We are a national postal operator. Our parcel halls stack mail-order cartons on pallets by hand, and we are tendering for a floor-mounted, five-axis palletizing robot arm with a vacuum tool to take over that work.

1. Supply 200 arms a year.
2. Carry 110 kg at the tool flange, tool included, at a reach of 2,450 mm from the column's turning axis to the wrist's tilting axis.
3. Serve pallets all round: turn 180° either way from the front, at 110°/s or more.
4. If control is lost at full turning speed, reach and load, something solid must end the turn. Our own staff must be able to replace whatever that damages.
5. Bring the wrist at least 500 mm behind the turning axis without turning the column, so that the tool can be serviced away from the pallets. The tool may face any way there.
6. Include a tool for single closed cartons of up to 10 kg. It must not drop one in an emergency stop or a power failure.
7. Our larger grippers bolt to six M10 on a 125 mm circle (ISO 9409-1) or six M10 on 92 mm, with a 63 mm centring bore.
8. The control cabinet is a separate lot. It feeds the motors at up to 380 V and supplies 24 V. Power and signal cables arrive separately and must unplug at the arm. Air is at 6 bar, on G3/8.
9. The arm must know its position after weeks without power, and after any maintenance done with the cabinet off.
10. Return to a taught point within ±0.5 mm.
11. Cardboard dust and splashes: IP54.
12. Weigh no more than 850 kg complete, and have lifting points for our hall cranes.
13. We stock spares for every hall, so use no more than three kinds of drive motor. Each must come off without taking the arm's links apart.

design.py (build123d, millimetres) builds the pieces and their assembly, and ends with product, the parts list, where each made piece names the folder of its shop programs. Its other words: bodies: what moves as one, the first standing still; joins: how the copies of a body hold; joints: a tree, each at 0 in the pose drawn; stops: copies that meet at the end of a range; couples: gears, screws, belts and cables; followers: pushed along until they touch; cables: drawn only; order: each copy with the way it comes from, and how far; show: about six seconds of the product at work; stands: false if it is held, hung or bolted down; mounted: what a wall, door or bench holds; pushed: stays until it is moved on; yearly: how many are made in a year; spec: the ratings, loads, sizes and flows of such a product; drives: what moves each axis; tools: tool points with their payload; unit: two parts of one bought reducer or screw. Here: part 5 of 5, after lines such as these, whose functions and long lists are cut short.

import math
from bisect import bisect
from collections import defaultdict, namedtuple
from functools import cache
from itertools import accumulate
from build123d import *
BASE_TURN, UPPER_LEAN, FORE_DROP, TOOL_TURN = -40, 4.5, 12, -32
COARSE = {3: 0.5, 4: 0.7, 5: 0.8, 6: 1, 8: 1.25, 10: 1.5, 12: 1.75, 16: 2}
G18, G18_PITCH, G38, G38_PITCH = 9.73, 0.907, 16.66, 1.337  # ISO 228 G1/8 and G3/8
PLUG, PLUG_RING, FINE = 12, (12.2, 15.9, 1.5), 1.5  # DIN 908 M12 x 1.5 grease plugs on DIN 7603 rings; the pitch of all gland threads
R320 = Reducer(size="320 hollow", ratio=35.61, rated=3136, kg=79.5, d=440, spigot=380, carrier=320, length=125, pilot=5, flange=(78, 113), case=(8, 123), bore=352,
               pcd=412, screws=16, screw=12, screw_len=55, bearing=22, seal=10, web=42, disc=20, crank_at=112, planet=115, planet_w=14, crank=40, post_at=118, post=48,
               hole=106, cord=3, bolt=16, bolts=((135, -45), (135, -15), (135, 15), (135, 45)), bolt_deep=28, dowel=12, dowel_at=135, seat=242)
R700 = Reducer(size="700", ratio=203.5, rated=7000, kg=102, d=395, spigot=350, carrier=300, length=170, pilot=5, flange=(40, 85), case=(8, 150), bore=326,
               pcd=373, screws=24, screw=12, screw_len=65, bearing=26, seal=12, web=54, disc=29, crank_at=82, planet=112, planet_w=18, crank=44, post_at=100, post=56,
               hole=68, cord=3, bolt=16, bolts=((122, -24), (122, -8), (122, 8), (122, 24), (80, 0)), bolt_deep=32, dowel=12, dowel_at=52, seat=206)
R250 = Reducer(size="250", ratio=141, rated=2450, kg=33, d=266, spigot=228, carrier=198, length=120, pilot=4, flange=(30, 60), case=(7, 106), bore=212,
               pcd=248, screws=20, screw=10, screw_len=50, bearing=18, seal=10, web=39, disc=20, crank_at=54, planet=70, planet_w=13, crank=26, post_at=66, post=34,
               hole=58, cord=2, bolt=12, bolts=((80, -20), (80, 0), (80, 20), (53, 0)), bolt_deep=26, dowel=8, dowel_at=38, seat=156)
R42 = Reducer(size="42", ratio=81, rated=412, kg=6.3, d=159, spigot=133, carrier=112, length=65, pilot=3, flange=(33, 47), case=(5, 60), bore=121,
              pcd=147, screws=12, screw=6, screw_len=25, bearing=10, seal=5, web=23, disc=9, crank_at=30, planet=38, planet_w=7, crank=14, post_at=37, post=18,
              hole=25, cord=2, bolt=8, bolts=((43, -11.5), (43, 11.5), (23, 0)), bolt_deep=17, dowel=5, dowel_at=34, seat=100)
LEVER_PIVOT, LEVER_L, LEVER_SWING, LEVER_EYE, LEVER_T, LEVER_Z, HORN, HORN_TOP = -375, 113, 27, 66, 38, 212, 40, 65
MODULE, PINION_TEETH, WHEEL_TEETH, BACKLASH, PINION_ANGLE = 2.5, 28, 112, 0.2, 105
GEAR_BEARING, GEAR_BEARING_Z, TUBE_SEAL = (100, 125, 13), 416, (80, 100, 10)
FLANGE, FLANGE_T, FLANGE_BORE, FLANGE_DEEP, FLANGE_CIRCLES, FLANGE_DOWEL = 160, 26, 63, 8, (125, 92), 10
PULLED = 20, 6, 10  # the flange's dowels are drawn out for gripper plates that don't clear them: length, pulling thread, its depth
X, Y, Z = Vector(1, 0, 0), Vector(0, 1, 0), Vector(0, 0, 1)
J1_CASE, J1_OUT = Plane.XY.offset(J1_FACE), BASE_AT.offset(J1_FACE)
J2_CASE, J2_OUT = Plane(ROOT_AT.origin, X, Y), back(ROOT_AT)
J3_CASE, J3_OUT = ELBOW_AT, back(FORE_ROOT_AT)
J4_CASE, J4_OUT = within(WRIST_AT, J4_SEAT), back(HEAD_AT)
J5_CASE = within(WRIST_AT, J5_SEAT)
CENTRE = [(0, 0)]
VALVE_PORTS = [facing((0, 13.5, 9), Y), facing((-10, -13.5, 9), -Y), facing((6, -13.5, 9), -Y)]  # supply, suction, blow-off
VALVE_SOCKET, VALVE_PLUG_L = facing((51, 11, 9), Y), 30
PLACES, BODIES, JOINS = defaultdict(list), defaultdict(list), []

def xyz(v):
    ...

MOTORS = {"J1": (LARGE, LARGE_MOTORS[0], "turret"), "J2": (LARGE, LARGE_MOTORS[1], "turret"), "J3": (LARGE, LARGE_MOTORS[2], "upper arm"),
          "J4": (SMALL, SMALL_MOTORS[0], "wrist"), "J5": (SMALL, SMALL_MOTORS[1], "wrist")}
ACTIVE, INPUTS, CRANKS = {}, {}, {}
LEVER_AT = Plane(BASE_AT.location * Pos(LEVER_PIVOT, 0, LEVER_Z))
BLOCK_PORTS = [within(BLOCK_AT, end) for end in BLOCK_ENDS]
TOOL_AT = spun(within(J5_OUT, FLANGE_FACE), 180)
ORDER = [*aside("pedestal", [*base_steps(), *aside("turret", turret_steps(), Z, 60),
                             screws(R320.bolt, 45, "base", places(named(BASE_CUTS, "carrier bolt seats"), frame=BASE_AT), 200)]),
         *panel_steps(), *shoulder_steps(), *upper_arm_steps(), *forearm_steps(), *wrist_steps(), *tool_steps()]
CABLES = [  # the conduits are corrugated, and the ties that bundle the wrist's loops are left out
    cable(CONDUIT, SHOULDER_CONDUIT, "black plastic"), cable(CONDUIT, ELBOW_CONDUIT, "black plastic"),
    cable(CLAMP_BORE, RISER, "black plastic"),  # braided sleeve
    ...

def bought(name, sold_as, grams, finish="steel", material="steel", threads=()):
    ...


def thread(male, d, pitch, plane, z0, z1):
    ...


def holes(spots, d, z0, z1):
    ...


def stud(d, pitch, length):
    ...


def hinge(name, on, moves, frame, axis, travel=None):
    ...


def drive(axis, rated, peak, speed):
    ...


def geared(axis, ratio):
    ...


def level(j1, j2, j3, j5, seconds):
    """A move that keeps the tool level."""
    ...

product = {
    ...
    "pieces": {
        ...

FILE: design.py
        **bought("Washer M8", "hardened washer 8.4 x 15 x 1.6, ISO 7092, 300 HV", 1.5),
        **{f"Washer M{d}": {"bought": f"ISO7089 M{d}"} for d in (5, 12, 16)},  # 300 HV: they spread the bolts' preload on aluminium
        "Lock nut": {"bought": "ISO4035 M16x1.5"}, "Earth nut": {"bought": "ISO4032 M6"},
        **bought("Tube seal", "shaft seal DIN 3760 {} x {} x {} NBR".format(*TUBE_SEAL), 45, "black rubber", "rubber NBR"),
        **bought("Pinion washer", "thick washer 11 x 44 x 5", 56),
        **bought("Threaded dowel", "hardened dowel {} m6 x {} with a pulling thread M{}".format(FLANGE_DOWEL, *PULLED[:2]), 10,
                 threads=holes(CENTRE, PULLED[1], PULLED[0], PULLED[0] - PULLED[2])),
        **bought("Air inlet", "bulkhead union M16 x 1.5, from a G3/8 port to tube 6", 50, "nickel", "brass", [*stud(16, FINE, 22), thread(False, G38, G38_PITCH, Plane.XY, 18, 6)]),
        **bought("Air fitting", "push-in fitting G1/8 for tube 6", 9, "nickel", "brass", stud(G18, G18_PITCH, 6)),
        **bought("Air elbow", "push-in elbow M5 for tube 6", 5, "nickel", "brass", stud(5, COARSE[5], 4)),
        **bought("Cup fitting", "barbed suction cup nipple G1/8", 5, "aluminium", "aluminium", [thread(True, G18, G18_PITCH, Plane.XY, 0, 7.5)]),
        **bought("Cup", "flat suction cup 60, silicone", 10, "white rubber", "silicone"),
        **bought("Valve", "double 3/2 solenoid valve, one half normally open and one normally closed, G1/8, silenced exhausts, 24 V 2 x 1 W, M8 socket", 130, "aluminium", "aluminium",
                 [*(thread(False, G18, G18_PITCH, port, 0, -8) for port in VALVE_PORTS), thread(True, 8, 1, VALVE_SOCKET, 0, 7)]),
        **bought("Valve plug", "M8 plug, keyed, 4 poles, with a branch for a sensor", 8, "black plastic", "PA6", [thread(False, 8, 1, Plane.XY, 0, 7)]),
        **bought("Ejector", "vacuum ejector, 6 bar, with a non-return valve, a blow-off port with throttle and check valve on the cups' side of it, a vacuum switch 24 V, and push-in ports for tube 6",
                 95, "black plastic", "PA6"),

        **bought("Gauge", "pressure gauge 40, 0 to 10 bar, G1/8", 60, "black plastic", "ABS", stud(G18, G18_PITCH, 8)),
        **bought("Slot nut", "T-slot nut for profile, slot 6, M5", 3, "zinc steel", threads=holes(CENTRE, 5, 1, -3.6)),
        "Stem nut": {"bought": "ISO4032 M10x1"},
    },
    "bodies": dict(BODIES),
    # Cap screws are 12.9 and set in threadlocker; one that bears straight on aluminium, or screws into it, gets the torque of 8.8.
    # Liquid gasket rings each carrier bolt, and closes the motors' joints, the hatch and the connector plate. Dowels are m6, and drawn at their nominal size
    # Each reducer's grease goes in at one plug until it comes out at the other: J1's from the base's side to the motor's pedestal, over the gears;
    # that of J2 to J5 from the middle of the output, through the whole reducer, to the motor's end. Of the two plugs beside the J2 and J3 motors, the lower is the drain.
    "joins": JOINS,
    "joints": [
        hinge("J1", "base", "turret", J1_CASE, Z, [-180 + BASE_TURN, 180 + BASE_TURN]),
        hinge("J2", "turret", "upper arm", J2_CASE, -Y, [-120, 80]),
        hinge("J3", "upper arm", "forearm", J3_CASE, -Y, [-218.5, 111.5]),
        hinge("J4", "forearm", "wrist", J4_CASE, -Y, [-97, 83]),  # it keeps the tool level while the forearm points outward; the controller keeps the tool off the forearm
        hinge("J5", "wrist", "flange", J5_CASE, Z, [-210 - TOOL_TURN, 210 - TOOL_TURN]),
        hinge("J1 gear", "turret", "J1 gear", J1_CASE, Z),
        *(hinge(axis + " rotor", body, axis + " rotor", on, way) for (axis, (_, on, body)), way in zip(MOTORS.items(), (Z, -Y, -Y, -Y, Z))),
        hinge("stop lever", "base", "stop lever", LEVER_AT, Z, [-LEVER_SWING, LEVER_SWING]),
    ],
    "stops": [{"joint": "stop lever", "at": side * LEVER_SWING, "between": ["Stop lever-1", "Base-1"]} for side in (1, -1)],
    "followers": [{"joint": "stop lever", "between": ["Stop lever-1", "Stop dog-1"], "pushed": True}],
    "couples": [  # in J1 and J4 the case turns about the carrier, so their inputs run against the joint
        {"follows": "J1 gear", "drive": "J1", "ratio": -R320.ratio, "between": ["J1 centre pinion-1", CRANKS["J1"][0]], "unit": True},
        {"follows": "J1 rotor", "drive": "J1 gear", "ratio": -WHEEL_TEETH / PINION_TEETH, "between": ["Pinion-1", "Centre wheel-1"]},
        geared("J2", R700.ratio), geared("J3", R250.ratio), geared("J4", -R42.ratio), geared("J5", R42.ratio),
    ],
    # Rated: the lesser of the reducer's rating and motor x ratio x 0.8. Speed: with the large motors at 3,000 rpm, and the small ones at 3,600 at most.
    "drives": [drive("J1", 3136, 7800, 125), drive("J2", 5700, 13000, 88), drive("J3", 2450, 6100, 125), drive("J4", 412, 1029, 175), drive("J5", 412, 1029, 265)],
    "tools": [{"on": "Tool flange-1", "at": xyz(TOOL_AT.origin), "payload_kg": 110}],  # the arm's rating: the four cups lift 679 N at -0.6 bar, which is for cartons of 10 kg at 12.4 m/s2 sideways
    # Electrics. The cabinet, which is left out, takes 380 V three-phase, 8 kVA, and holds the main breaker, the five drives on one DC bus, the 24 V fuses and the safety relay.
    # Rails at the connector plate: five drive outputs, 0 to 380 V (J1 and J2 21 A, 52 A peak; J3 13 A, 33 A peak; J4 and J5 5.4 A, 14 A peak); 24 V 6 A for brakes, valve and switch;
    # 5 V 1 A for the encoders, which keep their turn counts without it; protective earth on the plate's three earth screws, whose seats are left bare; air at 6 bar.
    # Each motor: that axis's drive, power inlet, its power cable (4 x 6 for J1 and J2, 4 x 4 for J3, 4 x 1 mm2 for the wrist; all for 90 C), power plug.
    # Its brake: that drive's brake output, signal inlet, a pair of 0.75 mm2 in the power cable.
    # The fourth core earths that motor's case, and through it the link that carries it. The forearm carries none, and has an earth wire of 4 mm2 to its head.
    # The base has an earth wire of 6 mm2 to a bare seat under its deck; the cable tube is screwed to the J1 carrier, and that to the deck, on bare faces.
    # Each encoder: that drive's feedback input, signal inlet, its signal cable (5 V, data and clock pairs), signal plug.
    # Each winding's thermal protector: its own lead to poles 7 and 8 of the signal socket, the signal cable's fourth pair, that drive's thermal input, which stops the robot when it opens.
    # Valve and vacuum switch: two outputs and an input of the cabinet, signal inlet, valve cable of five cores, valve plug. The arm doesn't lift until the switch reports a grip.
    # To let go, one output shuts the ejector's air, and the other blows into the cups for 0.2 s; the arm doesn't leave until the switch reports that the vacuum is gone.
    # With a carton the controller keeps the tool's whole sideways acceleration to 9.9 m/s2, so J1 to 110 degrees a second at full reach; with braking that makes 12.4, and the cups slide at 29.
    # It also keeps the tool's speed to 5.2 m/s, whichever axes move.
    # The stop buttons give a stop of category 1 (IEC 60204-1): the drives brake along the path, at 7.5 m/s2 with a carton, which takes 0.7 s at most; the safety relay's timer
    # takes the torque off after 0.8 s, and the brakes close on standing axes. When the mains fail, the braking feeds the DC bus and a buffer holds the 24 V, so that the stop is the same.
    # The vacuum stays on in a stop, and without any power.
    # A cable or lead with several cores (a brake's pair, an encoder's six) is drawn as one
    # Contacts are crimped on the bench, and click into their plugs once the cables are threaded.
    "cables": CABLES,
    "order": ORDER,
    "show": [level(0, -28, 8, 0, 1.2), level(0, 5, 10, 0, 0.9), level(-110, 10, 0, 120, 1.9), level(-110, -45, 22, 215, 1.2), level(-110, -5, 15, 215, 0.9), level(0, 0, 0, 0, 1.6)],
    "stands": False,
    "mounted": ["Base-1"],
    "spec": {"grams": 750000,
             "flows": [{"of": "air", "bar": 6, "in": xyz(BLOCK_PORTS[1].offset(16).origin), "out": xyz(BLOCK_PORTS[0].offset(16).origin), "bore": 4}]},
}
